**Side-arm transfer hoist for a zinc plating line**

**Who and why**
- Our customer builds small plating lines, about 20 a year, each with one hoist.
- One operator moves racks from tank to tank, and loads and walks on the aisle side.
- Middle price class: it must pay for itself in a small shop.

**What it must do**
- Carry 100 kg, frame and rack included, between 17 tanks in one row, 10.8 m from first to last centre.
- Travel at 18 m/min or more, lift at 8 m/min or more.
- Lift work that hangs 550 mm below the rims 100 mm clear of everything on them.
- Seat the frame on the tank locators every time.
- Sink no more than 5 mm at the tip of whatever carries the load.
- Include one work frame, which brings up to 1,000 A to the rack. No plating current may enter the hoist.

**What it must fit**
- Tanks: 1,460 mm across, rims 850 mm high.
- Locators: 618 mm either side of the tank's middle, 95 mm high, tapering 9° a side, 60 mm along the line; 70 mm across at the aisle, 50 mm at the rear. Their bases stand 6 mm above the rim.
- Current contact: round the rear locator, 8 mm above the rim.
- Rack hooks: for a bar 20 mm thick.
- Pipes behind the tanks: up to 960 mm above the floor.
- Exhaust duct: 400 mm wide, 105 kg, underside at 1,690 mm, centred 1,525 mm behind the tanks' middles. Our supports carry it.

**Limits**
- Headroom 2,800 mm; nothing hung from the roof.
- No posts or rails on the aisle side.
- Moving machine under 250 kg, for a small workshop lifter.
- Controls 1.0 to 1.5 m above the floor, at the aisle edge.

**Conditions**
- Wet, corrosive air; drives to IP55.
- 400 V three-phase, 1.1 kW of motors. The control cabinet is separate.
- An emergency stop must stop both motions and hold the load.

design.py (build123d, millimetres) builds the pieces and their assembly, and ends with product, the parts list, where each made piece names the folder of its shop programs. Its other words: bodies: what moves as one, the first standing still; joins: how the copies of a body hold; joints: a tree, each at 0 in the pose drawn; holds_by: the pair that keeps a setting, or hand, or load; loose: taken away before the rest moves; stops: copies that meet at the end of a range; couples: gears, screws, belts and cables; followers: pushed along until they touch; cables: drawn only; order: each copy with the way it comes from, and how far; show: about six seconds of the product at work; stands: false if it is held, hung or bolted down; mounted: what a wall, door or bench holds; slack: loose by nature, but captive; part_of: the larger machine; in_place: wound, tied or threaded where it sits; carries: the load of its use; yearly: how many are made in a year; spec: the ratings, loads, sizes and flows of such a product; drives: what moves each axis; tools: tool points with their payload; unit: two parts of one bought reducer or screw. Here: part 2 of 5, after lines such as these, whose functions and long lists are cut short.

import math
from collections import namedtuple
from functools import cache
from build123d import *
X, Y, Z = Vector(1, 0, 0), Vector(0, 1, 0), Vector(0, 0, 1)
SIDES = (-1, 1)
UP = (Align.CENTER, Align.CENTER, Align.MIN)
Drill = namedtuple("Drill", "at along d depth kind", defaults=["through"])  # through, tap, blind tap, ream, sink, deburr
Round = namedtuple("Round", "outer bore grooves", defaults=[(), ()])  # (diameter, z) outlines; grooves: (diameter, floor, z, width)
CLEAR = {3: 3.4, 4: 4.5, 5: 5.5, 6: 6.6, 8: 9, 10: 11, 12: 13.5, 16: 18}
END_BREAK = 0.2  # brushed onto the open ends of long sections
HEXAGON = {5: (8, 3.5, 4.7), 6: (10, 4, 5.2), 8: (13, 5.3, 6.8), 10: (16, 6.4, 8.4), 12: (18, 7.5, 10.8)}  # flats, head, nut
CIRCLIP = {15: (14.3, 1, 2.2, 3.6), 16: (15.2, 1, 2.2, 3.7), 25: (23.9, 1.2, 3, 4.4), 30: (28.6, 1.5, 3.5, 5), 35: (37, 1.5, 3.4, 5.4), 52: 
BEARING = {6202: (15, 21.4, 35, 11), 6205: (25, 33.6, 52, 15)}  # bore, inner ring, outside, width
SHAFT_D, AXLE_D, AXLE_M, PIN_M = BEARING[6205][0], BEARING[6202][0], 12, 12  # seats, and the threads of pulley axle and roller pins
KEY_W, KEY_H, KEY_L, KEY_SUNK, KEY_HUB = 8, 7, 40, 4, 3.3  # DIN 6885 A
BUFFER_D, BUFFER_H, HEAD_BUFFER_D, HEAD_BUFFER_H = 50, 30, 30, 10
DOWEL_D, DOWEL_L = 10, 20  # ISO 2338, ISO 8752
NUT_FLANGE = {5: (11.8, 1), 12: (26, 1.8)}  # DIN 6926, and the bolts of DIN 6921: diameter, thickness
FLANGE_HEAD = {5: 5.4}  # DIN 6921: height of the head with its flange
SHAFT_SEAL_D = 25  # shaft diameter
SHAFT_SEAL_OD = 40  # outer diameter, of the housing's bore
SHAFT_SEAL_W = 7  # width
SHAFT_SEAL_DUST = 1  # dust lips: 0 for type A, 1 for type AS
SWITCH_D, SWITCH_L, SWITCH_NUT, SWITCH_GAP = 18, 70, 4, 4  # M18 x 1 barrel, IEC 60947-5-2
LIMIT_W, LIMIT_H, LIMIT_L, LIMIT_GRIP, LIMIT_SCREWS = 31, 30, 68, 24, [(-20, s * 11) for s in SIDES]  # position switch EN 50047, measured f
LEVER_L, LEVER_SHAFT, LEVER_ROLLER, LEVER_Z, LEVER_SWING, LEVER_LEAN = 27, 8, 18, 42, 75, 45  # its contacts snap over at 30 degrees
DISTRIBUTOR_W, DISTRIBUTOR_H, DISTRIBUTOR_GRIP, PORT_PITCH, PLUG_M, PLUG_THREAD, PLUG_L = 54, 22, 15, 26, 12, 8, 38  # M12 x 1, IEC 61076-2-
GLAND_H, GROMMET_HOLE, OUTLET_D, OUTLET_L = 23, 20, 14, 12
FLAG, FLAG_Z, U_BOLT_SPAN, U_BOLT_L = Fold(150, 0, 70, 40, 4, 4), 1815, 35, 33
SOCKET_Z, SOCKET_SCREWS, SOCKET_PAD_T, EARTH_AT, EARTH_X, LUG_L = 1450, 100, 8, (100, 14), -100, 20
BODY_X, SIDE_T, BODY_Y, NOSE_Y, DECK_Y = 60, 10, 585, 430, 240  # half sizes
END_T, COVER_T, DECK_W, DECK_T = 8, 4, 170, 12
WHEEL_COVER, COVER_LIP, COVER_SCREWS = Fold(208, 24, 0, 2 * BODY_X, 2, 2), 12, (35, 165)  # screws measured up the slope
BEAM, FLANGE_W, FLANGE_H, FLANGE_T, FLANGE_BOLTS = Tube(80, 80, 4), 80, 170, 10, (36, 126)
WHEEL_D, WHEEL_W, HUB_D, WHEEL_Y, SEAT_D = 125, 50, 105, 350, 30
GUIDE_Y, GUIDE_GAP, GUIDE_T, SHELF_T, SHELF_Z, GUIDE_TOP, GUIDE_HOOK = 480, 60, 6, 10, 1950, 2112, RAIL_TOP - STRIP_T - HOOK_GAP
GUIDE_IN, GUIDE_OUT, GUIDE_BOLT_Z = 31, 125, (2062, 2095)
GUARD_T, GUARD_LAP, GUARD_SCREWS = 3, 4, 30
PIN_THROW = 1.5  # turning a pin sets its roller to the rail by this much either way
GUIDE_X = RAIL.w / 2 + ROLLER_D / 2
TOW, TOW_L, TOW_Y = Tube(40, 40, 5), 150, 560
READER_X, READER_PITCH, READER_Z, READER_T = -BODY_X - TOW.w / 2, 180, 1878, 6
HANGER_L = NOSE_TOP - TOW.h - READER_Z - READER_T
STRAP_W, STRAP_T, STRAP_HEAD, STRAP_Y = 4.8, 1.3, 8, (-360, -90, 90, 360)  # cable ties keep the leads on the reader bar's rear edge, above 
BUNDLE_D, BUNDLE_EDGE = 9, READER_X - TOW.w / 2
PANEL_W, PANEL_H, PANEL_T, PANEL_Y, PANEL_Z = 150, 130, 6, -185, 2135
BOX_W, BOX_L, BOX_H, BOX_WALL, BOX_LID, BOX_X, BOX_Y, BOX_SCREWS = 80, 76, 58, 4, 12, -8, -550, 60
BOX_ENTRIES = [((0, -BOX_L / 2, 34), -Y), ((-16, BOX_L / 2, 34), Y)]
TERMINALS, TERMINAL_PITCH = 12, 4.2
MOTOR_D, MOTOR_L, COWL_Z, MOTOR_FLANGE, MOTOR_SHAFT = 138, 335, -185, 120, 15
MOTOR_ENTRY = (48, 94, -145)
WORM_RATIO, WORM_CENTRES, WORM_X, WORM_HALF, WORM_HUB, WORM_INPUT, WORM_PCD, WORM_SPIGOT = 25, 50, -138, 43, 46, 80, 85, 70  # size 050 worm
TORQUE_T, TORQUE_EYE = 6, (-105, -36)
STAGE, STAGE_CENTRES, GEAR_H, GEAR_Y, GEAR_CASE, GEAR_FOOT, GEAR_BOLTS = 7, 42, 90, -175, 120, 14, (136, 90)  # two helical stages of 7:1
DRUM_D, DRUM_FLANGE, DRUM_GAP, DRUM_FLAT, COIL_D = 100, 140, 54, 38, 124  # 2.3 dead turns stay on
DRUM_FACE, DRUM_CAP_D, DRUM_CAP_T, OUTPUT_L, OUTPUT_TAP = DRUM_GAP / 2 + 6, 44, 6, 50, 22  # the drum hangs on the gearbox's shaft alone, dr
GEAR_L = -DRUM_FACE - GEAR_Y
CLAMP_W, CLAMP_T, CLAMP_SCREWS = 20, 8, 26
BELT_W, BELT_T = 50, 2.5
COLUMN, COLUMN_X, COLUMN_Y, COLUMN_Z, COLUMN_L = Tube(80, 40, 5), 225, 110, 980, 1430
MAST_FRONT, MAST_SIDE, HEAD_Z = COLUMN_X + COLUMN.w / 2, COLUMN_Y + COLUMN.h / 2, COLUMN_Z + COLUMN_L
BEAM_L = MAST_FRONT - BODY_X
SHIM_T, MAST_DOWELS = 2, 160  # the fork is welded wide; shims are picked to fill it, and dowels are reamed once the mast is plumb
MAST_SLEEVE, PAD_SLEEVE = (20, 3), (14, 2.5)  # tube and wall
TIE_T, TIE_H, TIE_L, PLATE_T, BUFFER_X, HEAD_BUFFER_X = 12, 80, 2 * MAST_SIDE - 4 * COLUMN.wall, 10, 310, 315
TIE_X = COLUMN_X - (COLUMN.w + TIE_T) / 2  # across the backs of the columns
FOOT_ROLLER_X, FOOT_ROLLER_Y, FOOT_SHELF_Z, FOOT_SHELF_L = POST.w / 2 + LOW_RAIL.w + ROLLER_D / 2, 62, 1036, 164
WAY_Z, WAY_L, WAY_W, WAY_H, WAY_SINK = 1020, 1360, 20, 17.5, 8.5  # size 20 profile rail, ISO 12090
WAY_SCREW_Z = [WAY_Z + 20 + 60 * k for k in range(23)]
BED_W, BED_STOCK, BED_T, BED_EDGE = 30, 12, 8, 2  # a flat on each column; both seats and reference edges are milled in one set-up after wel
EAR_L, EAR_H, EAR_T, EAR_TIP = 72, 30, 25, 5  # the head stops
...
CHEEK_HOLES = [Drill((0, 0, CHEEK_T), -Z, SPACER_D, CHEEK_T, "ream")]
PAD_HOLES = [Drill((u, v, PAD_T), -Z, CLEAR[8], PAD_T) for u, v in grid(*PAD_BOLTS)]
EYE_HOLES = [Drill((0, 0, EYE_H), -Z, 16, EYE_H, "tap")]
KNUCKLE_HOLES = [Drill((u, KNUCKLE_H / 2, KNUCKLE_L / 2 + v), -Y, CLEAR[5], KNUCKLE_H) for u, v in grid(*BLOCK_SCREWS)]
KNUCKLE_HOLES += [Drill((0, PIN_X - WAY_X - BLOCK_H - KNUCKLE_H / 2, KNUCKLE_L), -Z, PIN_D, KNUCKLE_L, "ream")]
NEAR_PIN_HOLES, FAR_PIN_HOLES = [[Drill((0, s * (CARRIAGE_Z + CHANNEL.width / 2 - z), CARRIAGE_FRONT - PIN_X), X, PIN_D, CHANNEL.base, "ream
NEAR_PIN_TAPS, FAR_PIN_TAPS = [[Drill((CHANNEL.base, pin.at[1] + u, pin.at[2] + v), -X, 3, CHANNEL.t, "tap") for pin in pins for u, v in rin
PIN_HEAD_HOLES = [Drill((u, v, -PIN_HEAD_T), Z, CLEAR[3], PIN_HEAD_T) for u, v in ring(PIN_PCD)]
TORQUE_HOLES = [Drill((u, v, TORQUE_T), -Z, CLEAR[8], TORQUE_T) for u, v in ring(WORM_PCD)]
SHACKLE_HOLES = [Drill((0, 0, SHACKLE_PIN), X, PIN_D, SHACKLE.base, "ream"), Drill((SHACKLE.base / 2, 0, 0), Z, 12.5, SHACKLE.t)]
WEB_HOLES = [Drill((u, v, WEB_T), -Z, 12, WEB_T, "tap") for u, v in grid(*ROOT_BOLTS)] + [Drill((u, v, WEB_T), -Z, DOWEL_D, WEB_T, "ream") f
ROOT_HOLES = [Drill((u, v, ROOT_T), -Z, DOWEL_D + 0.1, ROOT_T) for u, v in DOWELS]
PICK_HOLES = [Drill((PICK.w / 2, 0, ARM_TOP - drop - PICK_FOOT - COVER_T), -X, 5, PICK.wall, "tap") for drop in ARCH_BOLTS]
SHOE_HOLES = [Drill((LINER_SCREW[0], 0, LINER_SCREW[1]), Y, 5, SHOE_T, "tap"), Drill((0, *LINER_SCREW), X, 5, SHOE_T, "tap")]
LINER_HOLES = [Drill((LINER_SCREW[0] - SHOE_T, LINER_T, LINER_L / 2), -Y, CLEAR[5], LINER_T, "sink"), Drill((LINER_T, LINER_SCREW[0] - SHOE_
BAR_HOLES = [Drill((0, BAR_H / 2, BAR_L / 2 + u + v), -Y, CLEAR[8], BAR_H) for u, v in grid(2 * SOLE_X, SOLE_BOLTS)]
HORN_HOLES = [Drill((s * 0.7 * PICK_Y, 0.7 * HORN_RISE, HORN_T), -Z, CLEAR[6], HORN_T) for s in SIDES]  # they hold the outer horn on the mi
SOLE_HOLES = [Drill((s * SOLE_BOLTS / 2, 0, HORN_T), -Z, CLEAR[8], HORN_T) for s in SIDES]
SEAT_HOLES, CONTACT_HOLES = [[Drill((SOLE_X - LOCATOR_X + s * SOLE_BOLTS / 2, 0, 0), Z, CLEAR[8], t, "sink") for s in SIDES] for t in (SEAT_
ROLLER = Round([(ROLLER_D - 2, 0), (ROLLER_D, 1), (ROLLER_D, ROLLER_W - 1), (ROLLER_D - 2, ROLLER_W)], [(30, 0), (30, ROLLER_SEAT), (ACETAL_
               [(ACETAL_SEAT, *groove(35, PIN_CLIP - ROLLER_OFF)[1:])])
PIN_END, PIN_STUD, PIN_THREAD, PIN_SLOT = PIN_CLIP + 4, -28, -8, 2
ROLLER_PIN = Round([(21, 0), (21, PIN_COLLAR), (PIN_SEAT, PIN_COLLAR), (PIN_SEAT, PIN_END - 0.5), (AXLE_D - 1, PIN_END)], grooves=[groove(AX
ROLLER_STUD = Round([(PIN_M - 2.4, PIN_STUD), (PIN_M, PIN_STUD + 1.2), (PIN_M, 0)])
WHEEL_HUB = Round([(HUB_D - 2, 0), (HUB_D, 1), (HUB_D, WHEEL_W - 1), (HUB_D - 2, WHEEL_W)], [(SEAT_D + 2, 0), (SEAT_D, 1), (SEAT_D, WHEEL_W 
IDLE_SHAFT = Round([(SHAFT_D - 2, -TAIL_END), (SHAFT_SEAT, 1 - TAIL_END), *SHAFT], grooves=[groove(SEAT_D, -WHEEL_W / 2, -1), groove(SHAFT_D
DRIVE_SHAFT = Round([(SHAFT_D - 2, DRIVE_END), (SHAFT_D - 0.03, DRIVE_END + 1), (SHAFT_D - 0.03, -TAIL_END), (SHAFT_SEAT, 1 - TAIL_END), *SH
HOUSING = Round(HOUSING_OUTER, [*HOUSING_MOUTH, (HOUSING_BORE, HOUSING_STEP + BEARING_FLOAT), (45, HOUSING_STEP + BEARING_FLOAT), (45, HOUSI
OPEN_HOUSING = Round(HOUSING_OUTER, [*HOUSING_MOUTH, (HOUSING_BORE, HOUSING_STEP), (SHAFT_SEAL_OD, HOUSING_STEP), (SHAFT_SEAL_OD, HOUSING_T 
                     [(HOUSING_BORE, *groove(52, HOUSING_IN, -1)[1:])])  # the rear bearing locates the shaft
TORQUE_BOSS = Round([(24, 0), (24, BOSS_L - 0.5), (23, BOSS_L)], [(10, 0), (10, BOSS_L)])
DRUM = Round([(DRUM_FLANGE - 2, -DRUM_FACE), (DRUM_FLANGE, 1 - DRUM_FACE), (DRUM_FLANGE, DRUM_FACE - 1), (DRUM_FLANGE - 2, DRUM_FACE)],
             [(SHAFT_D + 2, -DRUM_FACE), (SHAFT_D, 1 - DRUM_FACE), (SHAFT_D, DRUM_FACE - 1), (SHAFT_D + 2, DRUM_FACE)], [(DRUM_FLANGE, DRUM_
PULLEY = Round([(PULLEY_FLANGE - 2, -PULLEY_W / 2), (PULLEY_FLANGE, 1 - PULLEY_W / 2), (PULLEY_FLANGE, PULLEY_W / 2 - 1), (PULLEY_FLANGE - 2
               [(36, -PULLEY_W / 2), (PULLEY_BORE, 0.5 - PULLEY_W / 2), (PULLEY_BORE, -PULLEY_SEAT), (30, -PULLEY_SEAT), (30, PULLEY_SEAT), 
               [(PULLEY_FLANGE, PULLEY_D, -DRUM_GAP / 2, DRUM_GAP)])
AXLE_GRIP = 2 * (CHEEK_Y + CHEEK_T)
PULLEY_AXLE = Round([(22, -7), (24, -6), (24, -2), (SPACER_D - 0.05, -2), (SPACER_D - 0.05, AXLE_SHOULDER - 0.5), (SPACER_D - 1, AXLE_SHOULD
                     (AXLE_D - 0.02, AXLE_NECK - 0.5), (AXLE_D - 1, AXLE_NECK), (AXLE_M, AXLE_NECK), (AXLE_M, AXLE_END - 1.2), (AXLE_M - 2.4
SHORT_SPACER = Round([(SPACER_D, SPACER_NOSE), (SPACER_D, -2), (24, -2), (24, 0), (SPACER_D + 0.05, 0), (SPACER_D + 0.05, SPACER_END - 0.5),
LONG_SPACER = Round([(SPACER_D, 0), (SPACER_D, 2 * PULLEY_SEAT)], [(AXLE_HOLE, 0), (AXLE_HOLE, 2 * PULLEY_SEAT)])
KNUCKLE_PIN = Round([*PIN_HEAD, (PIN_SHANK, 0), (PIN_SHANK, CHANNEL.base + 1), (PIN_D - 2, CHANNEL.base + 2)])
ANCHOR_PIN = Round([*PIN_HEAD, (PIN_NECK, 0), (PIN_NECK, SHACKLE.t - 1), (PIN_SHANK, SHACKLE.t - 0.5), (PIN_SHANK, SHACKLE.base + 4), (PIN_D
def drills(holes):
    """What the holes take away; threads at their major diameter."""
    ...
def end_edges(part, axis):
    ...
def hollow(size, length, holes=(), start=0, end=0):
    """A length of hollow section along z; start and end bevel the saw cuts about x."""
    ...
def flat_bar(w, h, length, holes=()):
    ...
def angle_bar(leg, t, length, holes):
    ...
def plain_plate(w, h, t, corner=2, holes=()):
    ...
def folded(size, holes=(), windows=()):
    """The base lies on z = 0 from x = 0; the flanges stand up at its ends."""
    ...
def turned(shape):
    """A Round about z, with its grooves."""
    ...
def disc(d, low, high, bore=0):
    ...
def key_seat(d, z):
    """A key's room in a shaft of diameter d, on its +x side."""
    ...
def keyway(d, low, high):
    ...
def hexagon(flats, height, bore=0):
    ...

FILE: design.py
def make_nose_cover():
    with BuildPart() as cover:
        Box(2 * BODY_X, BODY_Y - NOSE_Y, COVER_T, align=(Align.CENTER, Align.MAX, Align.MIN))
        add(drills(NOSE_HOLES), mode=Mode.SUBTRACT)
    return cover.part


def make_wheel_cover():
    return folded(WHEEL_COVER, COVER_HOLES)


def make_deck():
    return plain_plate(DECK_W, 2 * DECK_Y, DECK_T, 8, DECK_HOLES)


def make_distributor_panel():
    return plain_plate(PANEL_W, PANEL_H, PANEL_T, 8, PANEL_HOLES)


def make_mast_beam():
    return hollow(BEAM, BEAM_L)


def make_beam_cap():
    return plain_plate(BEAM.w, BEAM.h, COVER_T, 2 * BEAM.wall)


def flange_plate(t):
    with BuildPart() as plate:
        with BuildSketch():
            RectangleRounded(FLANGE_W, FLANGE_H, 6)
            with GridLocations(1, MAST_DOWELS, 1, 2):
                Circle(12)
            with Locations(grid(*FLANGE_BOLTS)):
                Circle(CLEAR[12] / 2, mode=Mode.SUBTRACT)
        extrude(amount=t)
    return plate.part


def make_mast_flange():
    with BuildPart() as flange:
        add(flange_plate(FLANGE_T))
        add(drills(FLANGE_HOLES), mode=Mode.SUBTRACT)
    return flange.part


def make_mast_shim():
    """Slides in from behind over the loose bolts."""
    with BuildPart() as shim:
        add(flange_plate(SHIM_T))
        with BuildSketch():
            with Locations(grid(*FLANGE_BOLTS)[:2]):
                Rectangle(FLANGE_W, CLEAR[12], align=(Align.MIN, Align.CENTER))
            with GridLocations(1, MAST_DOWELS, 1, 2):
                Circle(DOWEL_D / 2 + 1)
        extrude(amount=SHIM_T, mode=Mode.SUBTRACT)
    return shim.part


def make_tow_arm():
    return hollow(TOW, TOW_L, TOW_HOLES)


def make_reader_hanger():
    return hollow(TOW, HANGER_L)


def make_reader_bar():
    with BuildPart() as bar:
        with BuildSketch():
            RectangleRounded(TOW.w, 2 * TOW_Y + TOW.h, 2 * TOW.wall)
            with GridLocations(1, READER_PITCH, 1, 3):
                Circle(SWITCH_D / 2 + 0.25, mode=Mode.SUBTRACT)
        extrude(amount=READER_T)
        add(drills(READER_HOLES), mode=Mode.SUBTRACT)
    return bar.part


def make_guide_cheek():
    """Its toe reaches under the running strip, so that the trolley can't leave the rail. Origin on the roller's axis."""
    corners = [(GUIDE_IN, SHELF_Z), (GUIDE_OUT, SHELF_Z), (GUIDE_OUT, GUIDE_HOOK), (BODY_X + 30, GUIDE_TOP), (BODY_X, GUIDE_TOP), (BODY_X, GUIDE_HOOK), (GUIDE_IN, GUIDE_HOOK)]
    with BuildPart() as cheek:
        with BuildSketch() as outline:
            Polygon(*[(x - GUIDE_X, z - SHELF_Z) for x, z in corners], align=None)
            fillet(outline.vertices(), 3)
        extrude(amount=GUIDE_T)
    return cheek.part


def make_guide_back():
    with BuildPart() as back:
        Box(GUIDE_GAP, GUIDE_TOP - GUIDE_HOOK, SHELF_T, align=(Align.CENTER, Align.MIN, Align.MIN))
        add(drills(GUIDE_BACK_HOLES), mode=Mode.SUBTRACT)
    return back.part


def make_guide_shelf():
    with BuildPart() as shelf:
        with Locations((GUIDE_IN - GUIDE_X, 0)):
            Box(GUIDE_OUT - GUIDE_IN, GUIDE_GAP, SHELF_T, align=(Align.MIN, Align.CENTER, Align.MIN))
        add(drills(SHELF_HOLES), mode=Mode.SUBTRACT)
    return shelf.part


def make_guide_cover():
    """Origin between its screws."""
    with BuildPart() as cover:
        with BuildSketch():
            with Locations((0, -SHELF_T / 2 - GUARD_LAP)):
                RectangleRounded(GUIDE_GAP + 2 * GUIDE_T, GUIDE_HOOK - SHELF_Z + GUARD_LAP, 3, align=(Align.CENTER, Align.MIN))
            with GridLocations(GUARD_SCREWS, 1, 2, 1):
                Circle(CLEAR[5] / 2, mode=Mode.SUBTRACT)
        extrude(amount=GUARD_T)
    return cover.part


def make_guide_roller():
    return turned(ROLLER)


def make_roller_pin():
    with BuildPart() as pin:
        add(turned(ROLLER_PIN))
        with Locations((PIN_THROW, 0)):
            add(turned(ROLLER_STUD))
        with Locations((PIN_THROW, 0, PIN_STUD)):
            Box(20, PIN_SLOT, 2 * PIN_SLOT, mode=Mode.SUBTRACT)  # a screwdriver sets it while the nut is tightened
    return pin.part


def make_wheel_hub():
    with BuildPart() as hub:
        add(turned(WHEEL_HUB))
        add(keyway(SEAT_D, 0, WHEEL_W), mode=Mode.SUBTRACT)
    return hub.part


def make_idle_shaft():
    with BuildPart() as shaft:
        add(turned(IDLE_SHAFT))
        add(key_seat(SEAT_D, 0), mode=Mode.SUBTRACT)
    return shaft.part


def make_drive_shaft():
    with BuildPart() as shaft:
        add(turned(DRIVE_SHAFT))
        add([key_seat(SEAT_D, 0), key_seat(SHAFT_D, WORM_X)], mode=Mode.SUBTRACT)
    return shaft.part


def make_bearing_housing(shape=HOUSING, holes=HOUSING_HOLES):
    with BuildPart() as housing:
        add(turned(shape))
        add(drills(holes), mode=Mode.SUBTRACT)
    return housing.part


def make_open_housing():
    """A sleeve reaches the bearing's inner ring through the seal's bore."""
    return make_bearing_housing(OPEN_HOUSING, HOUSING_HOLES + JACKING_HOLES)


def make_torque_boss():
    return turned(TORQUE_BOSS)


def make_torque_arm():
    with BuildPart() as arm:
        with BuildSketch():
            Circle(WORM_PCD / 2 + 13)
            SlotCenterPoint([v / 2 for v in TORQUE_EYE], TORQUE_EYE, 32)
            Circle(WORM_SPIGOT / 2 + 0.25, mode=Mode.SUBTRACT)
            with Locations(TORQUE_EYE):
                Circle(CLEAR[10] / 2, mode=Mode.SUBTRACT)
        extrude(amount=TORQUE_T)
        add(drills(TORQUE_HOLES), mode=Mode.SUBTRACT)
    return arm.part


def make_drum():
    with BuildPart() as drum:
        add(turned(DRUM))
        add(keyway(SHAFT_D, -DRUM_FACE, DRUM_FACE), mode=Mode.SUBTRACT)
        with Locations((0, DRUM_FLAT, 0)):
            Box(DRUM_D, DRUM_D, DRUM_GAP, align=(Align.CENTER, Align.MIN, Align.CENTER), mode=Mode.SUBTRACT)  # the belt clamp lies under the dead turns
        add(drills(DRUM_HOLES), mode=Mode.SUBTRACT)
    return drum.part


def make_drum_cap():
    return disc(DRUM_CAP_D, 0, DRUM_CAP_T, CLEAR[10])


def make_belt_clamp():
    return flat_bar(CLAMP_W, CLAMP_T, BELT_W, CLAMP_HOLES)


# ---- Mast
def make_near_column():
    return hollow(COLUMN, COLUMN_L, NEAR_COLUMN_HOLES + NEAR_MAST_HOLES)


def make_far_column():
    return hollow(COLUMN, COLUMN_L, FAR_COLUMN_HOLES + FAR_MAST_HOLES)


def make_rail_bed():
    with BuildPart() as bed:
        with BuildSketch():
            Rectangle(BED_W, BED_T + BED_EDGE, align=(Align.CENTER, Align.MIN))
            with Locations((-WAY_W / 2, BED_T)):
                Rectangle(BED_W, BED_EDGE, align=Align.MIN, mode=Mode.SUBTRACT)
        extrude(amount=WAY_L)
        add(drills(BED_HOLES), mode=Mode.SUBTRACT)
    return bed.part


def make_mast_sleeve(size=MAST_SLEEVE):  # welded through a column, so that the bolt clamps solid steel
    d, wall = size
    return disc(d, 0, COLUMN.h, d - 2 * wall)


def make_pad_sleeve():
    return make_mast_sleeve(PAD_SLEEVE)


def make_mast_tie():
    return flat_bar(TIE_T, TIE_H, TIE_L)


def make_mast_foot():
    """Closes a column; its toe carries a buffer. Origin under the column."""
    with BuildPart() as plate:
        with BuildSketch():
            with Locations((-COLUMN.w / 2, 0)):
                RectangleRounded(BUFFER_X - COLUMN_X + (COLUMN.w + BUFFER_D) / 2 + 2, BUFFER_D + 2, COLUMN.wall, align=(Align.MIN, Align.CENTER))
            Circle(5, mode=Mode.SUBTRACT)  # drain
        extrude(amount=PLATE_T)
        add(drills(BUFFER_HOLES), mode=Mode.SUBTRACT)
    return plate.part


def make_mast_head():
    """Closes both columns; its lip carries the pulley's cheeks."""
    with BuildPart() as plate:
        with BuildSketch():
            RectangleRounded(COLUMN.w, 2 * MAST_SIDE, 6)
            RectangleRounded(COLUMN.w / 2 + 30, AXLE_GRIP + 40, 10, align=(Align.MIN, Align.CENTER))
        extrude(amount=PLATE_T)
    return plate.part


def make_head_stop():
    """A gusset over each buffer, narrow enough to pass into the carriage side."""
    with BuildPart() as stop:
        with BuildSketch():
            Polygon((0, 0), (EAR_L, 0), (EAR_L, EAR_TIP), (PLATE_T, EAR_H), (0, EAR_H), align=None)
        extrude(amount=EAR_T)
        add(drills(EAR_HOLES), mode=Mode.SUBTRACT)
    return stop.part


def make_slack_bracket():
    """Reaches back under the belt. Origin under the middle of the mast head."""
    tail, top, back = SLACK_X - COLUMN_X - 22, 16, -COLUMN.w / 2
    with BuildPart() as bracket:
        with BuildSketch() as outline:
            Polygon((tail, top), (tail, -10), (back, -25), (20, -25), (20, 0), (back - 8, 0), (tail + 44, top), align=None)
            fillet(outline.vertices(), 2)
        extrude(amount=SLACK_T)
        add(drills(SLACK_HOLES), mode=Mode.SUBTRACT)
    return bracket.part


def make_roller_shelf():
    with BuildPart() as shelf:
        with BuildSketch():
            with Locations((-20, 0)):
                RectangleRounded(TIE_X - TIE_T / 2 - FOOT_ROLLER_X + 20, FOOT_SHELF_L, 4, align=(Align.MIN, Align.CENTER))
        extrude(amount=SHELF_T)
        add(drills(FOOT_SHELF_HOLES), mode=Mode.SUBTRACT)
    return shelf.part


def make_pulley_cheek():
    """Leans forward, so that the belt drops clear of the columns. Origin on the pulley's axis."""
    drop = PULLEY_Z - HEAD_Z - PLATE_T
    with BuildPart() as cheek:
        with BuildSketch():
            SlotCenterPoint((-25, -drop), (0, 0), 48)
            with Locations((0, -drop)):
                Rectangle(200, 200, align=(Align.CENTER, Align.MAX), mode=Mode.SUBTRACT)
        extrude(amount=CHEEK_T)
        add(drills(CHEEK_HOLES), mode=Mode.SUBTRACT)
    return cheek.part


def make_pulley():
    return turned(PULLEY)

def make_pulley_axle():
    with BuildPart() as axle:
        add(turned(PULLEY_AXLE))
        with Locations((0, 0, PULLEY_AXLE.outer[0][1])):
            Box(30, PIN_SLOT, 2 * PIN_SLOT, mode=Mode.SUBTRACT)
    return axle.part


def make_short_spacer():
    """Pressed into the far cheek, so that the pulley drops into its fork with 3 to spare."""
    return turned(SHORT_SPACER)


def make_long_spacer():
    return turned(LONG_SPACER)


def make_switch_bracket():
    return folded(SLOTTED, SLOTTED_HOLES, SWITCH_SLOTS)


def make_outrigger_pad():
    return plain_plate(PAD_W, PAD_H, PAD_T, 5, PAD_HOLES)


def make_outrigger_spacer():
    return hollow(BOOM, BOOM_Y - BOOM.w / 2 - MAST_SIDE - PAD_T)


def make_outrigger_root():
    return hollow(BOOM, BOOM_KINK - BOOM_START, end=BOOM_DROOP / 2)


def make_outrigger_boom():
    return hollow(BOOM, BOOM_L, start=-BOOM_DROOP / 2)


def make_outrigger_stub():
    return hollow(TIP, STUB_L, end=-BOOM_DROOP)


def make_outrigger_tip():
    return hollow(TIP, TIP_L)


def make_cable_eye():
    return flat_bar(EYE_W, EYE_W, EYE_H, EYE_HOLES)


# ---- Carriage and arm
def make_knuckle():
    """Screwed on a guide block and pinned in the carriage side, so that the block finds its own line."""
    return flat_bar(KNUCKLE_W, KNUCKLE_H, KNUCKLE_L, KNUCKLE_HOLES)


def make_knuckle_pin():
    with BuildPart() as pin:
        add(turned(KNUCKLE_PIN))
        add(drills(PIN_HEAD_HOLES), mode=Mode.SUBTRACT)
    return pin.part


def make_near_carriage_side(holes=NEAR_PIN_HOLES + NEAR_PIN_TAPS):
    with BuildPart() as side:
        add(folded(CHANNEL, holes))
        chamfer(end_edges(side, Axis.Y), END_BREAK)
    return side.part


def make_far_carriage_side():
    return make_near_carriage_side(FAR_PIN_HOLES + FAR_PIN_TAPS)


def make_carriage_cap():
    return plain_plate(CHANNEL.right - CHANNEL.t, CHANNEL.base - 2 * CHANNEL.t, COVER_T, CHANNEL.r + 1)


def make_carriage_web():
    return plain_plate(2 * CHANNEL_IN, ROOT_H, WEB_T, 2, WEB_HOLES)


def make_anchor_ledge():
    with BuildPart() as ledge:
        with BuildSketch():
            with Locations((CARRIAGE_FRONT - WEB_T - BELT_X, 0)):
                RectangleRounded(LEDGE_L, LEDGE_W, 3, align=(Align.MAX, Align.CENTER))
            Circle(CLEAR[12] / 2, mode=Mode.SUBTRACT)
        extrude(amount=WEB_T)
    return ledge.part


def make_belt_shackle():
    return folded(SHACKLE, SHACKLE_HOLES)


def make_anchor_pin():
    return turned(ANCHOR_PIN)


def make_switch_vane():
    return folded(VANE)


def make_arm_root():
    with BuildPart() as root:
        with BuildSketch():
            RectangleRounded(ROOT_W, ROOT_H, 6)
            with Locations(grid(*ROOT_BOLTS)):
                Circle(CLEAR[12] / 2, mode=Mode.SUBTRACT)
        extrude(amount=ROOT_T)
        add(drills(ROOT_HOLES), mode=Mode.SUBTRACT)
    return root.part


def make_arm_tube():
    return hollow(ARM, ARM_L)


def make_arm_brace():
    """Its long edges lie along x."""
    toe = BRACE_RUN * (BRACE_RISE + BRACE_H - 8) / BRACE_RISE
    with BuildPart() as brace:
        with BuildSketch(Plane.XY.rotated((0, 0, BRACE_SLOPE))):
            Polygon((0, BRACE_RISE), (BRACE_RUN, 0), (toe, 0), (toe, 8), (0, BRACE_RISE + BRACE_H), align=None)
        extrude(amount=BRACE_T)
    return brace.part


def make_arm_rib(beside=ARM.w):
    reach = (ROOT_W - beside) / 2 - 5
    with BuildPart() as rib:
        with BuildSketch():
            Polygon((8, 0), (RIB_L, 0), (RIB_L, 8), (8, reach), (0, reach), (0, 8), align=None)
        extrude(amount=RIB_T)
    return rib.part


def make_brace_rib():
    return make_arm_rib(BRACE_T)


def make_crosshead():
    return hollow(ARM, CROSS_L)


def make_crosshead_arch():
    """Origin at the middle of its upper edge."""
    with BuildPart() as arch:
        with BuildSketch():
            RectangleRounded(2 * PICK_Y + 20, ARCH_H, 2, align=(Align.CENTER, Align.MAX))
            with Locations([(s * PICK_Y, -drop) for s in SIDES for drop in ARCH_BOLTS]):
                Circle(CLEAR[5] / 2, mode=Mode.SUBTRACT)
            with Locations((0, -ARM.h)):
                RectangleRounded(CROSS_L, 2 * ARCH_H, 65, align=(Align.CENTER, Align.MAX), mode=Mode.SUBTRACT)
        extrude(amount=ARCH_T)
    return arch.part


def make_inner_pick_up():
    return hollow(PICK, ARM_UNDER - PICK_FOOT - COVER_T)


def make_outer_pick_up():
    return hollow(PICK, ARM_TOP - PICK_FOOT - COVER_T, PICK_HOLES)


def make_pick_up_cap():
    return plain_plate(PICK.w, PICK.h, COVER_T, 2 * PICK.wall)


def make_shoe():
    return angle_bar(SHOE_LEG, SHOE_T, SHOE_L, SHOE_HOLES)


def make_shoe_liner():  # keeps the plating current out of the hoist
    return angle_bar(LINER_LEG, LINER_T, LINER_L, LINER_HOLES)


# ---- Work frame
def make_work_bar():
    """The cathode bar: 800 mm2 of copper, for up to 1000 A."""
    with BuildPart() as bar:
        add(flat_bar(BAR_W, BAR_H, BAR_L, BAR_HOLES))
        chamfer(end_edges(bar, Axis.Z), END_BREAK)
    return bar.part


def make_bar_seat(side=1, width=110, t=SEAT_T, holes=SEAT_HOLES):
    """Its window drops over a tank's locator."""
    with BuildPart() as seat:
        with BuildSketch():
            with Locations((SOLE_X - SOLE_L / 2 - LOCATOR_X, 0)):
                RectangleRounded(185, width, 10, align=(Align.MIN, Align.CENTER))
            RectangleRounded(LOCATOR_W[side] + LOCATOR_PLAY, LOCATOR_L + LOCATOR_PLAY, 4, mode=Mode.SUBTRACT)
        extrude(amount=t)
        add(drills(holes), mode=Mode.SUBTRACT)
    return seat.part


def make_contact_seat():
    """The frame's weight presses it on the cathode saddle of a live tank."""
    return make_bar_seat(-1, SADDLE_W, CONTACT_T, CONTACT_HOLES)


def make_horn_sole():
    return plain_plate(SOLE_L, SOLE_W, HORN_T, 8, SOLE_HOLES)


def make_inner_horn(spread=(0,)):
    """Origin on top of its sole."""
    with BuildPart() as horn:
        with BuildSketch():
            for y in spread:
                SlotCenterPoint((y / 2, HORN_RISE / 2), (y, HORN_RISE), 50)
            Rectangle(SOLE_W, SOLE_W, align=(Align.CENTER, Align.MAX), mode=Mode.SUBTRACT)
            with Locations([(y, HORN_RISE) for y in spread]):
                Circle(TRUNNION_D / 2 + 0.1, mode=Mode.SUBTRACT)
        extrude(amount=HORN_T)
    return horn.part


def make_outer_horn():
    with BuildPart() as horn:
        add(make_inner_horn((-PICK_Y, PICK_Y)))
        add(drills(HORN_HOLES), mode=Mode.SUBTRACT)
    return horn.part


def make_trunnion():
    return disc(TRUNNION_D, 0, TRUNNION_L)


# ---- Bought: fasteners and bearings
def shank(d, length):
    tip = min(0.6, 0.12 * d)
    return [(d - 2 * tip, -length), (d, tip - length)]


def socket_screw(outline, key, depth):
    with BuildPart() as screw:
        add(turned(Round(outline)))
        with BuildSketch(Plane.XY.offset(outline[-1][1])):
            RegularPolygon(key / 2, 6, major_radius=False)
        extrude(amount=-depth, mode=Mode.SUBTRACT)
    return screw.part


def make_bolt(d, length):
    with BuildPart() as bolt:
        add(hexagon(*HEXAGON[d][:2]))
        add(turned(Round([*shank(d, length), (d, 0)])))
    return bolt.part


def make_flange_bolt(d, length):
    """Its flange bridges a trough bracket's slot."""
    across, thick = NUT_FLANGE[d]
    with BuildPart() as bolt:
        add([hexagon(HEXAGON[d][0], FLANGE_HEAD[d]), disc(across, 0, thick)])
        add(turned(Round([*shank(d, length), (d, 0)])))
    return bolt.part


def make_cap_screw(d, length):
    head = 1.5 * d + 1
    return socket_screw([*shank(d, length), (d, 0), (head, 0), (head, 0.9 * d), (0.9 * head, d)], max(d - 1, 2.5), 0.55 * d)


def make_sunk_screw(d, length):
    return socket_screw([*shank(d, length), (d, -0.62 * d), (2.24 * d, 0)], d - 2, 0.4 * d)


def make_tapping_screw(d, length):
    with BuildPart() as screw:
        add(turned(Round([(0.2 * d, -length), (d, 0.8 * d - length), (d, 0), (1.9 * d, 0), (1.9 * d, 0.5 * d), (1.3 * d, 0.8 * d)])))
        with BuildSketch(Plane.XY.offset(0.4 * d)):
            Rectangle(d, 1)
            Rectangle(1, d)
        extrude(amount=d, mode=Mode.SUBTRACT)
    return screw.part


def make_clinch_stud(d, length):
    return turned(Round([(d, 0), (d, length - 0.6), (d - 1.2, length)]))


def make_nut(d):
    return hexagon(HEXAGON[d][0], HEXAGON[d][2], d)


def make_lock_nut(d):
    flats, _, height = HEXAGON[d]
    with BuildPart() as nut:
        add(make_nut(d))
        add(turned(Round([(0.94 * flats, height), (0.8 * flats, height + 0.3 * d)], [(d, height), (d, height + 0.3 * d)])))
    return nut.part


def make_flange_nut(d):
    """Its flange bridges a flag's slot or the far pulley cheek's bore."""
    across, thick = NUT_FLANGE[d]
    with BuildPart() as nut:
        add([make_lock_nut(d), disc(across, 0, thick, d)])
    return nut.part


def make_dowel():
    return turned(Round([(DOWEL_D - 2, 0), (DOWEL_D, 1), (DOWEL_D, DOWEL_L - 1), (DOWEL_D - 2, DOWEL_L)]))


def make_spring_pin():
    """10.5 across when free; drawn as it closes in its hole."""
    d = DOWEL_D + 0.08
    with BuildPart() as pin:
        add(turned(Round([(d - 1, 0), (d, 2), (d, DOWEL_L - 1), (d - 1, DOWEL_L)], [(d - 4, 0), (d - 4, DOWEL_L)])))
        Box(d, 1, DOWEL_L, align=(Align.MIN, Align.CENTER, Align.MIN), mode=Mode.SUBTRACT)
    return pin.part


def make_key():
    with BuildPart() as key:
        with BuildSketch():
            SlotOverall(KEY_L, KEY_W)
        extrude(amount=KEY_H)
        chamfer(key.edges().filter_by(Plane.XY), 0.3)
    return key.part


def make_circlip(d):
    floor, t, back, lug = CIRCLIP[d]
    out = 1 if floor < d else -1
    with BuildPart() as clip:
        with BuildSketch():
            Circle(max(floor / 2, floor / 2 + out * back))
            Circle(min(floor / 2, floor / 2 + out * back), mode=Mode.SUBTRACT)
            reach = floor / 2 + out * (lug / 2 + 0.1)
            spread = math.degrees(0.9 * lug / reach)
            with PolarLocations(reach, 2, 270 - spread, 4 * spread):
                Circle(lug / 2)
                Circle(lug / 4.5, mode=Mode.SUBTRACT)  # for the pliers
            Rectangle(lug, floor, align=(Align.CENTER, Align.MAX), mode=Mode.SUBTRACT)
        extrude(amount=t)
    return clip.part


def make_inner_ring(size):
    bore, outside, _, width = BEARING[size]
    return disc(outside, 0, width, bore)


def make_outer_ring(size):
    _, inner, outside, width = BEARING[size]
    return turned(Round([(outside - 0.6, 0), (outside, 0.3), (outside, width - 0.3), (outside - 0.6, width)], [(inner + 0.1, 0), (inner + 0.1, width)]))


def make_end_cap(bore):
    """A rubber-covered steel cup, open toward z = 0."""
    d, w = bore + 0.4, SHAFT_SEAL_W  # over its ribs, which are drawn as a plain skin
    return turned(Round([(d - 1, 0), (d, 1), (d, w - 0.5), (d - 1, w)], [(d - 2, 0), (d - 2, w - 1), (0, w - 1)]))


def make_shaft_seal_seal():
    r, h, w = SHAFT_SEAL_D / 2, (SHAFT_SEAL_OD - SHAFT_SEAL_D) / 2, SHAFT_SEAL_W  # h is the room between shaft and housing
    ring = [(0.93, 0), (1, 0.1), (1, 0.9), (0.93, 1), (0.76, 1), (0.72, 0.95), (0.72, 0.28)]
    # the lip touches the shaft at 0.72 of the width: steep (45 deg) on the oil side, shallow (25 deg) on the air side
    lip = [(0.3, 0.28), (0.25, 0.42), (0.3, 0.56), (0.3, 0.76), (0.36, 0.8), (0.36, 0.88), (0.3, 0.95), (0.23, 0.95), (0, 0.72), (0.205, 0.28), (0.22, 0)]
    with BuildPart() as seal:
        with BuildSketch(Plane.XZ):
            with BuildLine():
                Polyline(*[(r + a * h, b * w) for a, b in ring], *[(r + a * w, b * w) for a, b in lip], close=True)
            make_face()
            with Locations((r + 0.34 * w, 0.66 * w)):
                Circle(0.07 * w)  # the garter spring, in its groove, a little to the air side of the edge
            if SHAFT_SEAL_DUST:
                with BuildLine():
                    Polyline(*[(r + a * w, b * w) for a, b in [(0.25, 0.02), (0.25, 0.2), (0, 0.1), (0, 0.04)]], close=True)
                make_face()
        revolve(axis=Axis.Z)
    return seal.part


def make_u_bolt():
    """Square U-bolt; its back bears on z = 0 and its legs point to -z."""
    with BuildPart() as bolt:
        with BuildLine(Plane.XZ):
            FilletPolyline((-U_BOLT_SPAN / 2, -U_BOLT_L), (-U_BOLT_SPAN / 2, 2.5), (U_BOLT_SPAN / 2, 2.5), (U_BOLT_SPAN / 2, -U_BOLT_L), radius=5)
        with BuildSketch(Plane((-U_BOLT_SPAN / 2, 0, -U_BOLT_L))):
            Circle(2.5)
        sweep()
    return bolt.part


def make_buffer(d, height=BUFFER_H):
    with BuildPart() as buffer:
        Cylinder(d / 2, height, align=UP)
        fillet(buffer.edges().sort_by(Axis.Z)[-1], 3)
        Cylinder(d / 2, 2, align=UP, mode=Mode.SUBTRACT)
    return buffer.part


def make_buffer_stud(d, m, length):
    return turned(Round([*shank(m, length), (m, 0), (d, 0), (d, 2)]))


def make_anchor_spring():
    return disc(32, 0, SPRING_H, CLEAR[12])


def make_spring_washer():
    return disc(37, 0, 3, 13)


# ---- Bought: profile rail guide, along x
def way_section(length, play):
    w, waist, h = WAY_W / 2 + play, 7.3 + play, WAY_H
    half = [(w, -play), (w, 0.45 * h), (waist, 0.58 * h), (waist, 0.68 * h), (w, 0.8 * h), (w, 0.95 * h + play), (w - 0.05 * h, h + play)]
    with BuildPart() as bar:
        with BuildSketch(Plane.YZ):
            Polygon(*[(s * u, v) for s in (1, -1) for u, v in half[::s]], align=None)
        extrude(amount=length / 2, both=True)
    return bar.part


def make_guide_rail():
    with BuildPart() as rail:
        add(way_section(WAY_L, 0))
        with Locations([(z - WAY_Z - WAY_L / 2, 0, WAY_H) for z in WAY_SCREW_Z]):
            CounterBoreHole(3, 4.75, WAY_SINK)
    return rail.part


def make_guide_block():
    with BuildPart() as block:
        with Locations((0, 0, 4.6)):
            Box(50.5, BLOCK_W, BLOCK_H - 4.6, align=UP)
            Box(BLOCK_L, BLOCK_W - 1.5, BLOCK_H - 6, align=UP)  # end caps with wipers
        add(way_section(BLOCK_L, 0.1), mode=Mode.SUBTRACT)
        with Locations([(u, v, BLOCK_H) for u, v in grid(*BLOCK_SCREWS)]):
            Hole(2.5, 6)
    return block.part


# ---- Bought: brake motor; flange on z = 0, shaft toward +z, terminal box toward +y
@cache
def make_motor_housing():
    with BuildPart() as housing:
        with BuildSketch(Plane.XY.offset(COWL_Z + 2)):
            with GridLocations(1, 11, 1, 9):
                Rectangle(MOTOR_D, 3)
            with GridLocations(11, 1, 7, 1):
                Rectangle(3, MOTOR_D)
            RectangleRounded(MOTOR_D - 2, MOTOR_D - 2, 55, mode=Mode.INTERSECT)
            Circle(59)
        extrude(amount=123)  # cooling fins
        add(turned(Round([(122, -197), (122, COWL_Z + 2), (116, COWL_Z + 2), (116, -60), (128, -60), (128, -48), (105, -42), (105, -12), (MOTOR_FLANGE, -12), (MOTOR_FLANGE, 0)])))
        with Locations((-MOTOR_D / 2 + 9, 0, -125)):
            Box(20, 47, 90)  # rating plate
        with BuildSketch(Plane((0, 55, MOTOR_ENTRY[2] + 5), x_dir=X, z_dir=Y)):
            RectangleRounded(72, 76, 6)
        extrude(amount=20)
        with BuildSketch(Plane((0, 73, MOTOR_ENTRY[2]), x_dir=X, z_dir=Y)):
            RectangleRounded(2 * MOTOR_ENTRY[0], 120, 8)
        extrude(amount=36)  # terminal box
        with BuildSketch(Plane((0, 109, MOTOR_ENTRY[2]), x_dir=X, z_dir=Y)):
            RectangleRounded(2 * MOTOR_ENTRY[0] + 4, 124, 10)
        extrude(amount=14, taper=8)  # its lid
        with BuildSketch(Plane((0, 123, MOTOR_ENTRY[2]), x_dir=X, z_dir=Y)):
            with Locations(grid(78, 102)):
                RegularPolygon(4.6, 6)
        extrude(amount=3)
        with Locations((0, MOTOR_ENTRY[1] + 3, MOTOR_ENTRY[2])):
            Box(2 * MOTOR_ENTRY[0] - 12, 40, 108, mode=Mode.SUBTRACT)
        add(drills([Drill(MOTOR_ENTRY, -X, 16, 7)]), mode=Mode.SUBTRACT)
        add(turned(Round([(16, -197), (16, -193), (35, -193), (35, -182), (108, -182), (108, -52), (90, -40), (90, -15), (35, -15), (35, -4), (16, -4), (16, 0)])), mode=Mode.SUBTRACT)
    return housing.part


@cache
def make_motor_cowl():
    with BuildPart() as cowl:
        for wall, mode in ((0, Mode.ADD), (1.5, Mode.SUBTRACT)):
            with BuildSketch(Plane.XY.offset(22 - MOTOR_L)) as section:
                RectangleRounded(MOTOR_D - 2 * wall, MOTOR_D - 2 * wall, 52 - wall)
            extrude(amount=MOTOR_L + COWL_Z - 22, mode=mode)
            extrude(section.sketch, amount=wall - 22, taper=25, mode=mode)
        with BuildSketch(Plane.XY.offset(COWL_Z - 10)):
            Rectangle(MOTOR_D - 1, 12)
            Rectangle(12, MOTOR_D - 1)
            Circle(61, mode=Mode.SUBTRACT)
        extrude(amount=10)  # lugs on the end shield
        with BuildSketch(Plane.XY.offset(-MOTOR_L)):
            with Locations([(11 * i, 11 * j) for i in range(-4, 5) for j in range(-4, 5) if math.hypot(i, j) < 4.3]):
                Rectangle(8, 8)
        extrude(amount=2, mode=Mode.SUBTRACT)  # air grille
    return cowl.part


def make_motor_terminals():
    """Six studs for the windings, two for the brake, two for the thermal protector."""
    with BuildPart() as board:
        with Locations(Plane((12, MOTOR_ENTRY[1] - 17, MOTOR_ENTRY[2]), x_dir=X, z_dir=Y)):
            Box(44, 80, 10, align=UP)
            with GridLocations(30, 15, 2, 5):
                Cylinder(3, 22, align=UP)
    return board.part


def make_motor_stator():
    return turned(Round([(92, -178), (100, -172), (100, -160), (108, -160), (108, -75), (100, -75), (100, -63), (92, -57)], [(74, -178), (70, -160), (65, -160), (65, -75), (70, -75), (74, -57)]))


def make_motor_bearing():
    return disc(35, 0, BEARING[6202][3], MOTOR_SHAFT + 0.06)


def make_motor_rotor(nose):
    """Shaft and cage; nose: the outline of the pinion or worm on its end."""
    return turned(Round([(MOTOR_SHAFT, -312), (MOTOR_SHAFT, -182), (20, -182), (20, -160), (64, -160), (64, -75), (20, -75), (20, -15), (MOTOR_SHAFT, -15), *nose]))


def make_motor_fan():
    with BuildPart() as fan:
        add(turned(Round([(28, -312), (28, -285), (110, -285), (110, -282)])))
        with Locations((0, 0, -310)):
            with PolarLocations(34, 7):
                Box(41, 2.5, 26, align=UP)
        add(disc(MOTOR_SHAFT, -312, -282), mode=Mode.SUBTRACT)
    return fan.part


def make_brake_disc(d):
    return turned(Round([(28, -218), (28, -204), (d - 22, -204), (d - 22, -197.2)], [(MOTOR_SHAFT, -218), (MOTOR_SHAFT, -197.2)]))


def make_brake_coil(d):
    """Coil body with its sprung armature, released."""
    with BuildPart() as coil:
        add(turned(Round([(d - 1, -240), (d + 1, -239), (d + 1, -211), (d - 6, -211), (d - 6, -210), (d, -210), (d, -204.2)], [(31, -240), (31, -204.2)])))
        with Locations((0, 0, -245)):
            with PolarLocations(d / 2 - 5, 3, 90):
                Cylinder(4.5, 48, align=UP)
    return coil.part


# ---- Bought: helical gearbox of the lift, in the motor's coordinates; gears as plain discs
PINION_D = 2 * STAGE_CENTRES / (STAGE + 1)
WHEEL_GEAR_D = STAGE * PINION_D - 1
LIFT_NOSE = [(MOTOR_SHAFT, 10), (PINION_D, 10), (PINION_D, 28)]


def make_helical_case():
    with BuildPart() as case:
        for wall, mode in ((0, Mode.ADD), (7, Mode.SUBTRACT)):
            with BuildSketch(Plane.XY.offset(wall)):
                with Locations((0, wall - GEAR_H)):
                    RectangleRounded(112 - 2 * wall, GEAR_H + 62 - 2 * wall, 42 - wall, align=(Align.CENTER, Align.MIN))
                    Rectangle(112 - 2 * wall, 60, align=(Align.CENTER, Align.MIN))
            extrude(amount=GEAR_CASE - 2 * wall, mode=mode)
        add([disc(MOTOR_FLANGE + 8, 0, 7), disc(70, 72, GEAR_L - 3)])
        with Locations([(s * GEAR_BOLTS[0] / 2, GEAR_FOOT / 2 - GEAR_H, 0) for s in SIDES]):
            Box(26, GEAR_FOOT, GEAR_CASE, align=UP)
        with BuildSketch(Plane((-56, 0, 70), x_dir=Z, z_dir=-X)):
            with Locations((0, 5), (0, -45)):
                RegularPolygon(8, 6)
        extrude(amount=2)  # oil level and drain plugs
        add(drills([Drill((u, -GEAR_H, v), Y, CLEAR[8], GEAR_FOOT) for u, v in GEAR_FEET]), mode=Mode.SUBTRACT)
        add([disc(16, 0, 7), disc(35.06, 72, GEAR_L)], mode=Mode.SUBTRACT)
        with Locations((0, -STAGE_CENTRES)):
            add(disc(10.06, 2, GEAR_CASE - 2), mode=Mode.SUBTRACT)
    return case.part


def make_countershaft():
    return turned(Round([(10, 2.1), (10, 12), (WHEEL_GEAR_D, 12), (WHEEL_GEAR_D, 27), (PINION_D, 27), (PINION_D, 72), (10, 72), (10, GEAR_CASE - 2.1)]))


def make_output_shaft():
    """25 x 50 end with its key and tapped centre, IEC 60072."""
    end = GEAR_L + OUTPUT_L
    with BuildPart() as shaft:
        add(turned(Round([(WHEEL_GEAR_D, 42), (WHEEL_GEAR_D, 71.9), (35, 71.9), (35, GEAR_L), (SHAFT_D - 0.02, GEAR_L), (SHAFT_D - 0.02, end - 1), (SHAFT_D - 2, end)])))
        add(key_seat(SHAFT_D, GEAR_L + OUTPUT_L / 2))
        add(drills([Drill((0, 0, end), -Z, 10, OUTPUT_TAP)]), mode=Mode.SUBTRACT)
    return shaft.part


# ---- Bought: worm reducer of the travel; output along z, worm along x above it, motor toward -x
WORM_NOSE = [(MOTOR_SHAFT, 55), (22, 55), (22, 105), (MOTOR_SHAFT, 105), (MOTOR_SHAFT, 136)]


def make_worm_case():
    with BuildPart() as case:
        with BuildSketch():
            with Locations((0, 12)):
                RectangleRounded(120, 144, 12)
        extrude(amount=WORM_HALF - 5, both=True)
        add([disc(100, -WORM_HALF, WORM_HALF), disc(WORM_SPIGOT, 0.5 - WORM_HUB, WORM_HUB - 0.5)])
        with Locations([(0, y) for y in (58, 67, 76)]):
            Box(96, 3, 2 * WORM_HALF)  # cooling ribs
        with Locations(Plane((-WORM_INPUT, WORM_CENTRES, 0), z_dir=X)):
            add(turned(Round([(84, 0), (84, 9), (60, 12), (60, 26)])))
            add(turned(Round([(16, 0), (16, 30), (36, 30), (36, 125), (MOTOR_SHAFT + 0.06, 125), (MOTOR_SHAFT + 0.06, 137)])), mode=Mode.SUBTRACT)
        add([disc(100, -24, 24), disc(40.06, -WORM_HUB, WORM_HUB)], mode=Mode.SUBTRACT)
        with Locations([(u, v, WORM_HALF) for u, v in ring(WORM_PCD)]):
            Hole(4, 12)
    return case.part


def make_worm_wheel():
    """Bronze wheel on its hollow shaft, 25 H7 with a keyway."""
    half = [(40, WORM_HUB), (40, 23.9), (50, 23.9), (50, 11), (77, 11)]
    with BuildPart() as wheel:
        add(turned(Round([(d, -z) for d, z in half] + half[::-1], [(SHAFT_D, -WORM_HUB), (SHAFT_D, WORM_HUB)])))
        add(keyway(SHAFT_D, -WORM_HUB, WORM_HUB), mode=Mode.SUBTRACT)
    return wheel.part


def make_tyre():
    return turned(Round([(WHEEL_D - 4, 0), (WHEEL_D, 2), (WHEEL_D, WHEEL_W - 2), (WHEEL_D - 4, WHEEL_W)], [(HUB_D + 0.1, 0), (HUB_D + 0.1, WHEEL_W)]))


# ---- Bought: lift belt; its free run is among the cables
def make_belt_coil():
    with BuildPart() as coil:
        add(disc(COIL_D, -BELT_W / 2, BELT_W / 2, DRUM_D))
        with Locations((CLAMP_W / 2 + 3, DRUM_FLAT, 0)):
            Box(50, BELT_T, BELT_W, align=(Align.MAX, Align.MIN, Align.CENTER))  # the end under the clamp
        add(drills([Drill(hole.at, Y, CLEAR[6], BELT_T) for hole in DRUM_HOLES[:2]]), mode=Mode.SUBTRACT)
    return coil.part


def make_belt_eye():
    with BuildPart() as eye:
        with BuildSketch():
            Circle(PIN_D / 2 + BELT_T)
            Rectangle(2 * BELT_T, EYE_TAIL, align=(Align.CENTER, Align.MIN))
            Circle(PIN_D / 2, mode=Mode.SUBTRACT)
        extrude(amount=BELT_W / 2, both=True)
    return eye.part


# ---- Bought: electrics
def make_switch():
    """Sensing face on z = 0, lead at the far end."""
    return turned(Round([(SWITCH_D - 2, 0), (SWITCH_D, 1), (SWITCH_D, SWITCH_L - 2), (SWITCH_D - 6, SWITCH_L)]))


def make_switch_nut():
    return hexagon(24, SWITCH_NUT, SWITCH_D)


def make_limit_switch():
    """Stands on z = 0 with its shaft along z; the lead leaves toward -x."""
    with BuildPart() as switch:
        with BuildSketch():
            with Locations((-LIMIT_L, 0)):
                RectangleRounded(LIMIT_L - 13, LIMIT_W, 2, align=(Align.MIN, Align.CENTER))
        extrude(amount=LIMIT_H)
        with BuildSketch(Plane.XY.offset(4)):
            SlotCenterPoint((-7, 0), (0, 0), 22)
        extrude(amount=LIMIT_H - 4)  # head
        with BuildSketch(Plane((-LIMIT_L, 0, LIMIT_H / 2), z_dir=-X)):
            Circle(OUTLET_D / 2)
        extrude(amount=OUTLET_L, taper=10)
        with BuildSketch(Plane.XY.offset(LIMIT_GRIP)):
            with Locations(LIMIT_SCREWS):
                Circle(5)
        extrude(amount=LIMIT_H, mode=Mode.SUBTRACT)
        add(drills([Drill((u, v, 0), Z, 4.3, LIMIT_GRIP) for u, v in LIMIT_SCREWS] + [Drill((0, 0, LIMIT_H), -Z, LEVER_SHAFT + 0.06, 20)]), mode=Mode.SUBTRACT)
    return switch.part


def make_limit_lever():
    """Along +x; its roller is drawn as one with it"""
    with BuildPart() as lever:
        with BuildSketch(Plane.XY.offset(LIMIT_H + 0.2)):
            SlotCenterPoint((LEVER_L / 2, 0), (0, 0), 12)
        extrude(amount=5)
        add(disc(LEVER_SHAFT, LIMIT_H - 19, LIMIT_H + 1))
        with Locations((LEVER_L, 0)):
            add([disc(6, LIMIT_H + 1, LEVER_Z), disc(LEVER_ROLLER, LEVER_Z - 4, LEVER_Z + 4)])
    return lever.part

def make_distributor(count):
    """Potted, with its trunk cable moulded in toward -x."""
    with BuildPart() as box:
        with BuildSketch():
            RectangleRounded(2 * distributor_end(count), DISTRIBUTOR_W, 6)
        extrude(amount=DISTRIBUTOR_H)
        with BuildSketch(Plane((-distributor_end(count), 0, DISTRIBUTOR_H / 2), z_dir=-X)):
            Circle(OUTLET_D / 2)
        extrude(amount=OUTLET_L, taper=10)
        add(drills([Drill((u, v, DISTRIBUTOR_H), -Z, PLUG_M, PLUG_THREAD + 2) for u, v in ports(count)]), mode=Mode.SUBTRACT)
        with Locations([(u, v, DISTRIBUTOR_H) for u, v in distributor_screws(count)]):
            CounterBoreHole(CLEAR[4] / 2, 4.5, DISTRIBUTOR_H - DISTRIBUTOR_GRIP)
    return box.part


def make_plug(lead=True):
    """Keyed; its coupling nut bears on z = 0."""
    body = [(13, 12), (13, PLUG_L - 10), (7, PLUG_L)] if lead else [(13, 13)]
    return turned(Round([*shank(PLUG_M, PLUG_THREAD), (PLUG_M, 0), (15, 0), (15, 12), *body]))


def make_gland():
    with BuildPart() as gland:
        add(turned(Round([(15, -8), (16, -7.5), (16, 8), (18, 8), (18, 18), (13, GLAND_H)])))
        add(hexagon(19, 5))
        with Locations((0, 0, 7)):
            add(hexagon(19, 8))
        Hole(5)
    return gland.part


def make_grommet(hole, wall):
    """Its outer flange bears on z = 0."""
    lip = [(hole - 1, -wall - 3), (hole + 1.5, -wall), (hole, -wall)]
    return turned(Round([*lip, (hole, 0), (hole + 5, 0), (hole + 5, 1), (hole + 3, 2)], [(hole - 6, -wall - 3), (hole - 6, 2)]))


def make_cable_tie():
    """Closed round the reader bar and its leads. Origin under the bar's rear edge."""
    with BuildPart() as tie:
        with BuildSketch(Plane.XZ):
            with BuildLine():
                Polyline((-BUNDLE_D / 2, 0), (TOW.w, 0), (TOW.w, READER_T), (0, BUNDLE_D), (-BUNDLE_D / 2, BUNDLE_D))
                CenterArc((-BUNDLE_D / 2, BUNDLE_D / 2), BUNDLE_D / 2, 90, 180)
            held = make_face()
            offset(amount=STRAP_T)
            add(held, mode=Mode.SUBTRACT)
        extrude(amount=STRAP_W / 2, both=True)
        with Locations((0, 0, BUNDLE_D)):
            Box(STRAP_HEAD, STRAP_HEAD, STRAP_W + STRAP_T, align=UP)
    return tie.part


def make_earth_lug():  # lies on bare steel, masked from the paint
    with BuildPart() as lug:
        with BuildSketch():
            Circle(5)
            Rectangle(LUG_L - 4, 5, align=(Align.MIN, Align.CENTER))
            Circle(2.65, mode=Mode.SUBTRACT)
        extrude(amount=1)
        with BuildSketch(Plane((LUG_L, 0, 3), z_dir=-X)):
            Circle(2.8)
        extrude(amount=10)
    return lug.part


def make_tube_plug(size, hole=0):
    """Closes the end of a hollow section; three ribs grip the tube."""
    w, h = size.w - 2 * size.wall, size.h - 2 * size.wall
    with BuildPart() as plug:
        with BuildSketch():
            RectangleRounded(size.w, size.h, 2 * size.wall)
        extrude(amount=3)
        with BuildSketch():
            RectangleRounded(w - 3, h - 3, size.wall)
        extrude(amount=-15)
        with BuildSketch(*[Plane.XY.offset(-4 * k) for k in (1, 2, 3)]):
            RectangleRounded(w + 0.08, h + 0.08, size.wall + 1)  # as squeezed, from 1 over
        extrude(amount=1.5)
        if hole:
            Hole(hole / 2)
        else:
            Box(w - 8, h - 8, 15, align=(Align.CENTER, Align.CENTER, Align.MAX), mode=Mode.SUBTRACT)
    return plug.part


def make_boom_bush():
    """Closes an end of the outrigger round the pendant cable."""
    return make_tube_plug(BOOM, 12)


LID_SCREWS = grid(BOX_W - 12, BOX_L - 12)


def make_junction_box():
    with BuildPart() as box:
        with BuildSketch():
            RectangleRounded(BOX_W, BOX_L, 4)
        extrude(amount=BOX_H)
        with BuildSketch(Plane.XY.offset(BOX_WALL)):
            Rectangle(BOX_W - 2 * BOX_WALL, BOX_L - 2 * BOX_WALL)
            with Locations(LID_SCREWS):
                Circle(5, mode=Mode.SUBTRACT)
        extrude(amount=BOX_H, mode=Mode.SUBTRACT)
        add(drills([Drill(at, -way, 16, BOX_WALL) for at, way in BOX_ENTRIES]), mode=Mode.SUBTRACT)
        add(drills([Drill((s * BOX_SCREWS / 2, 0, 0), Z, CLEAR[4], BOX_WALL) for s in SIDES]), mode=Mode.SUBTRACT)
        add(drills([Drill((u, v, BOX_H), -Z, 4, 12) for u, v in LID_SCREWS]), mode=Mode.SUBTRACT)
    return box.part


def make_terminals():
    """Push-in feed-through terminals, wired from above, for the pendant's eleven cores."""
    with BuildPart() as block:
        Box(TERMINALS * TERMINAL_PITCH, 30, 30, align=UP)
        with Locations((0, 0, 30)):
            with GridLocations(TERMINAL_PITCH, 18, TERMINALS, 2):
                Box(2.6, 2.6, 8, mode=Mode.SUBTRACT)
    return block.part


def make_box_lid():
    with BuildPart() as lid:
        with BuildSketch():
            RectangleRounded(BOX_W, BOX_L, 4)
        extrude(amount=BOX_LID)
        fillet(lid.edges().group_by(Axis.Z)[-1], 1.5)
        Box(BOX_W - 24, BOX_L - 2 * BOX_WALL, BOX_LID - 3, align=UP, mode=Mode.SUBTRACT)
        with Locations(LID_SCREWS):
            Hole(CLEAR[4] / 2)
    return lid.part
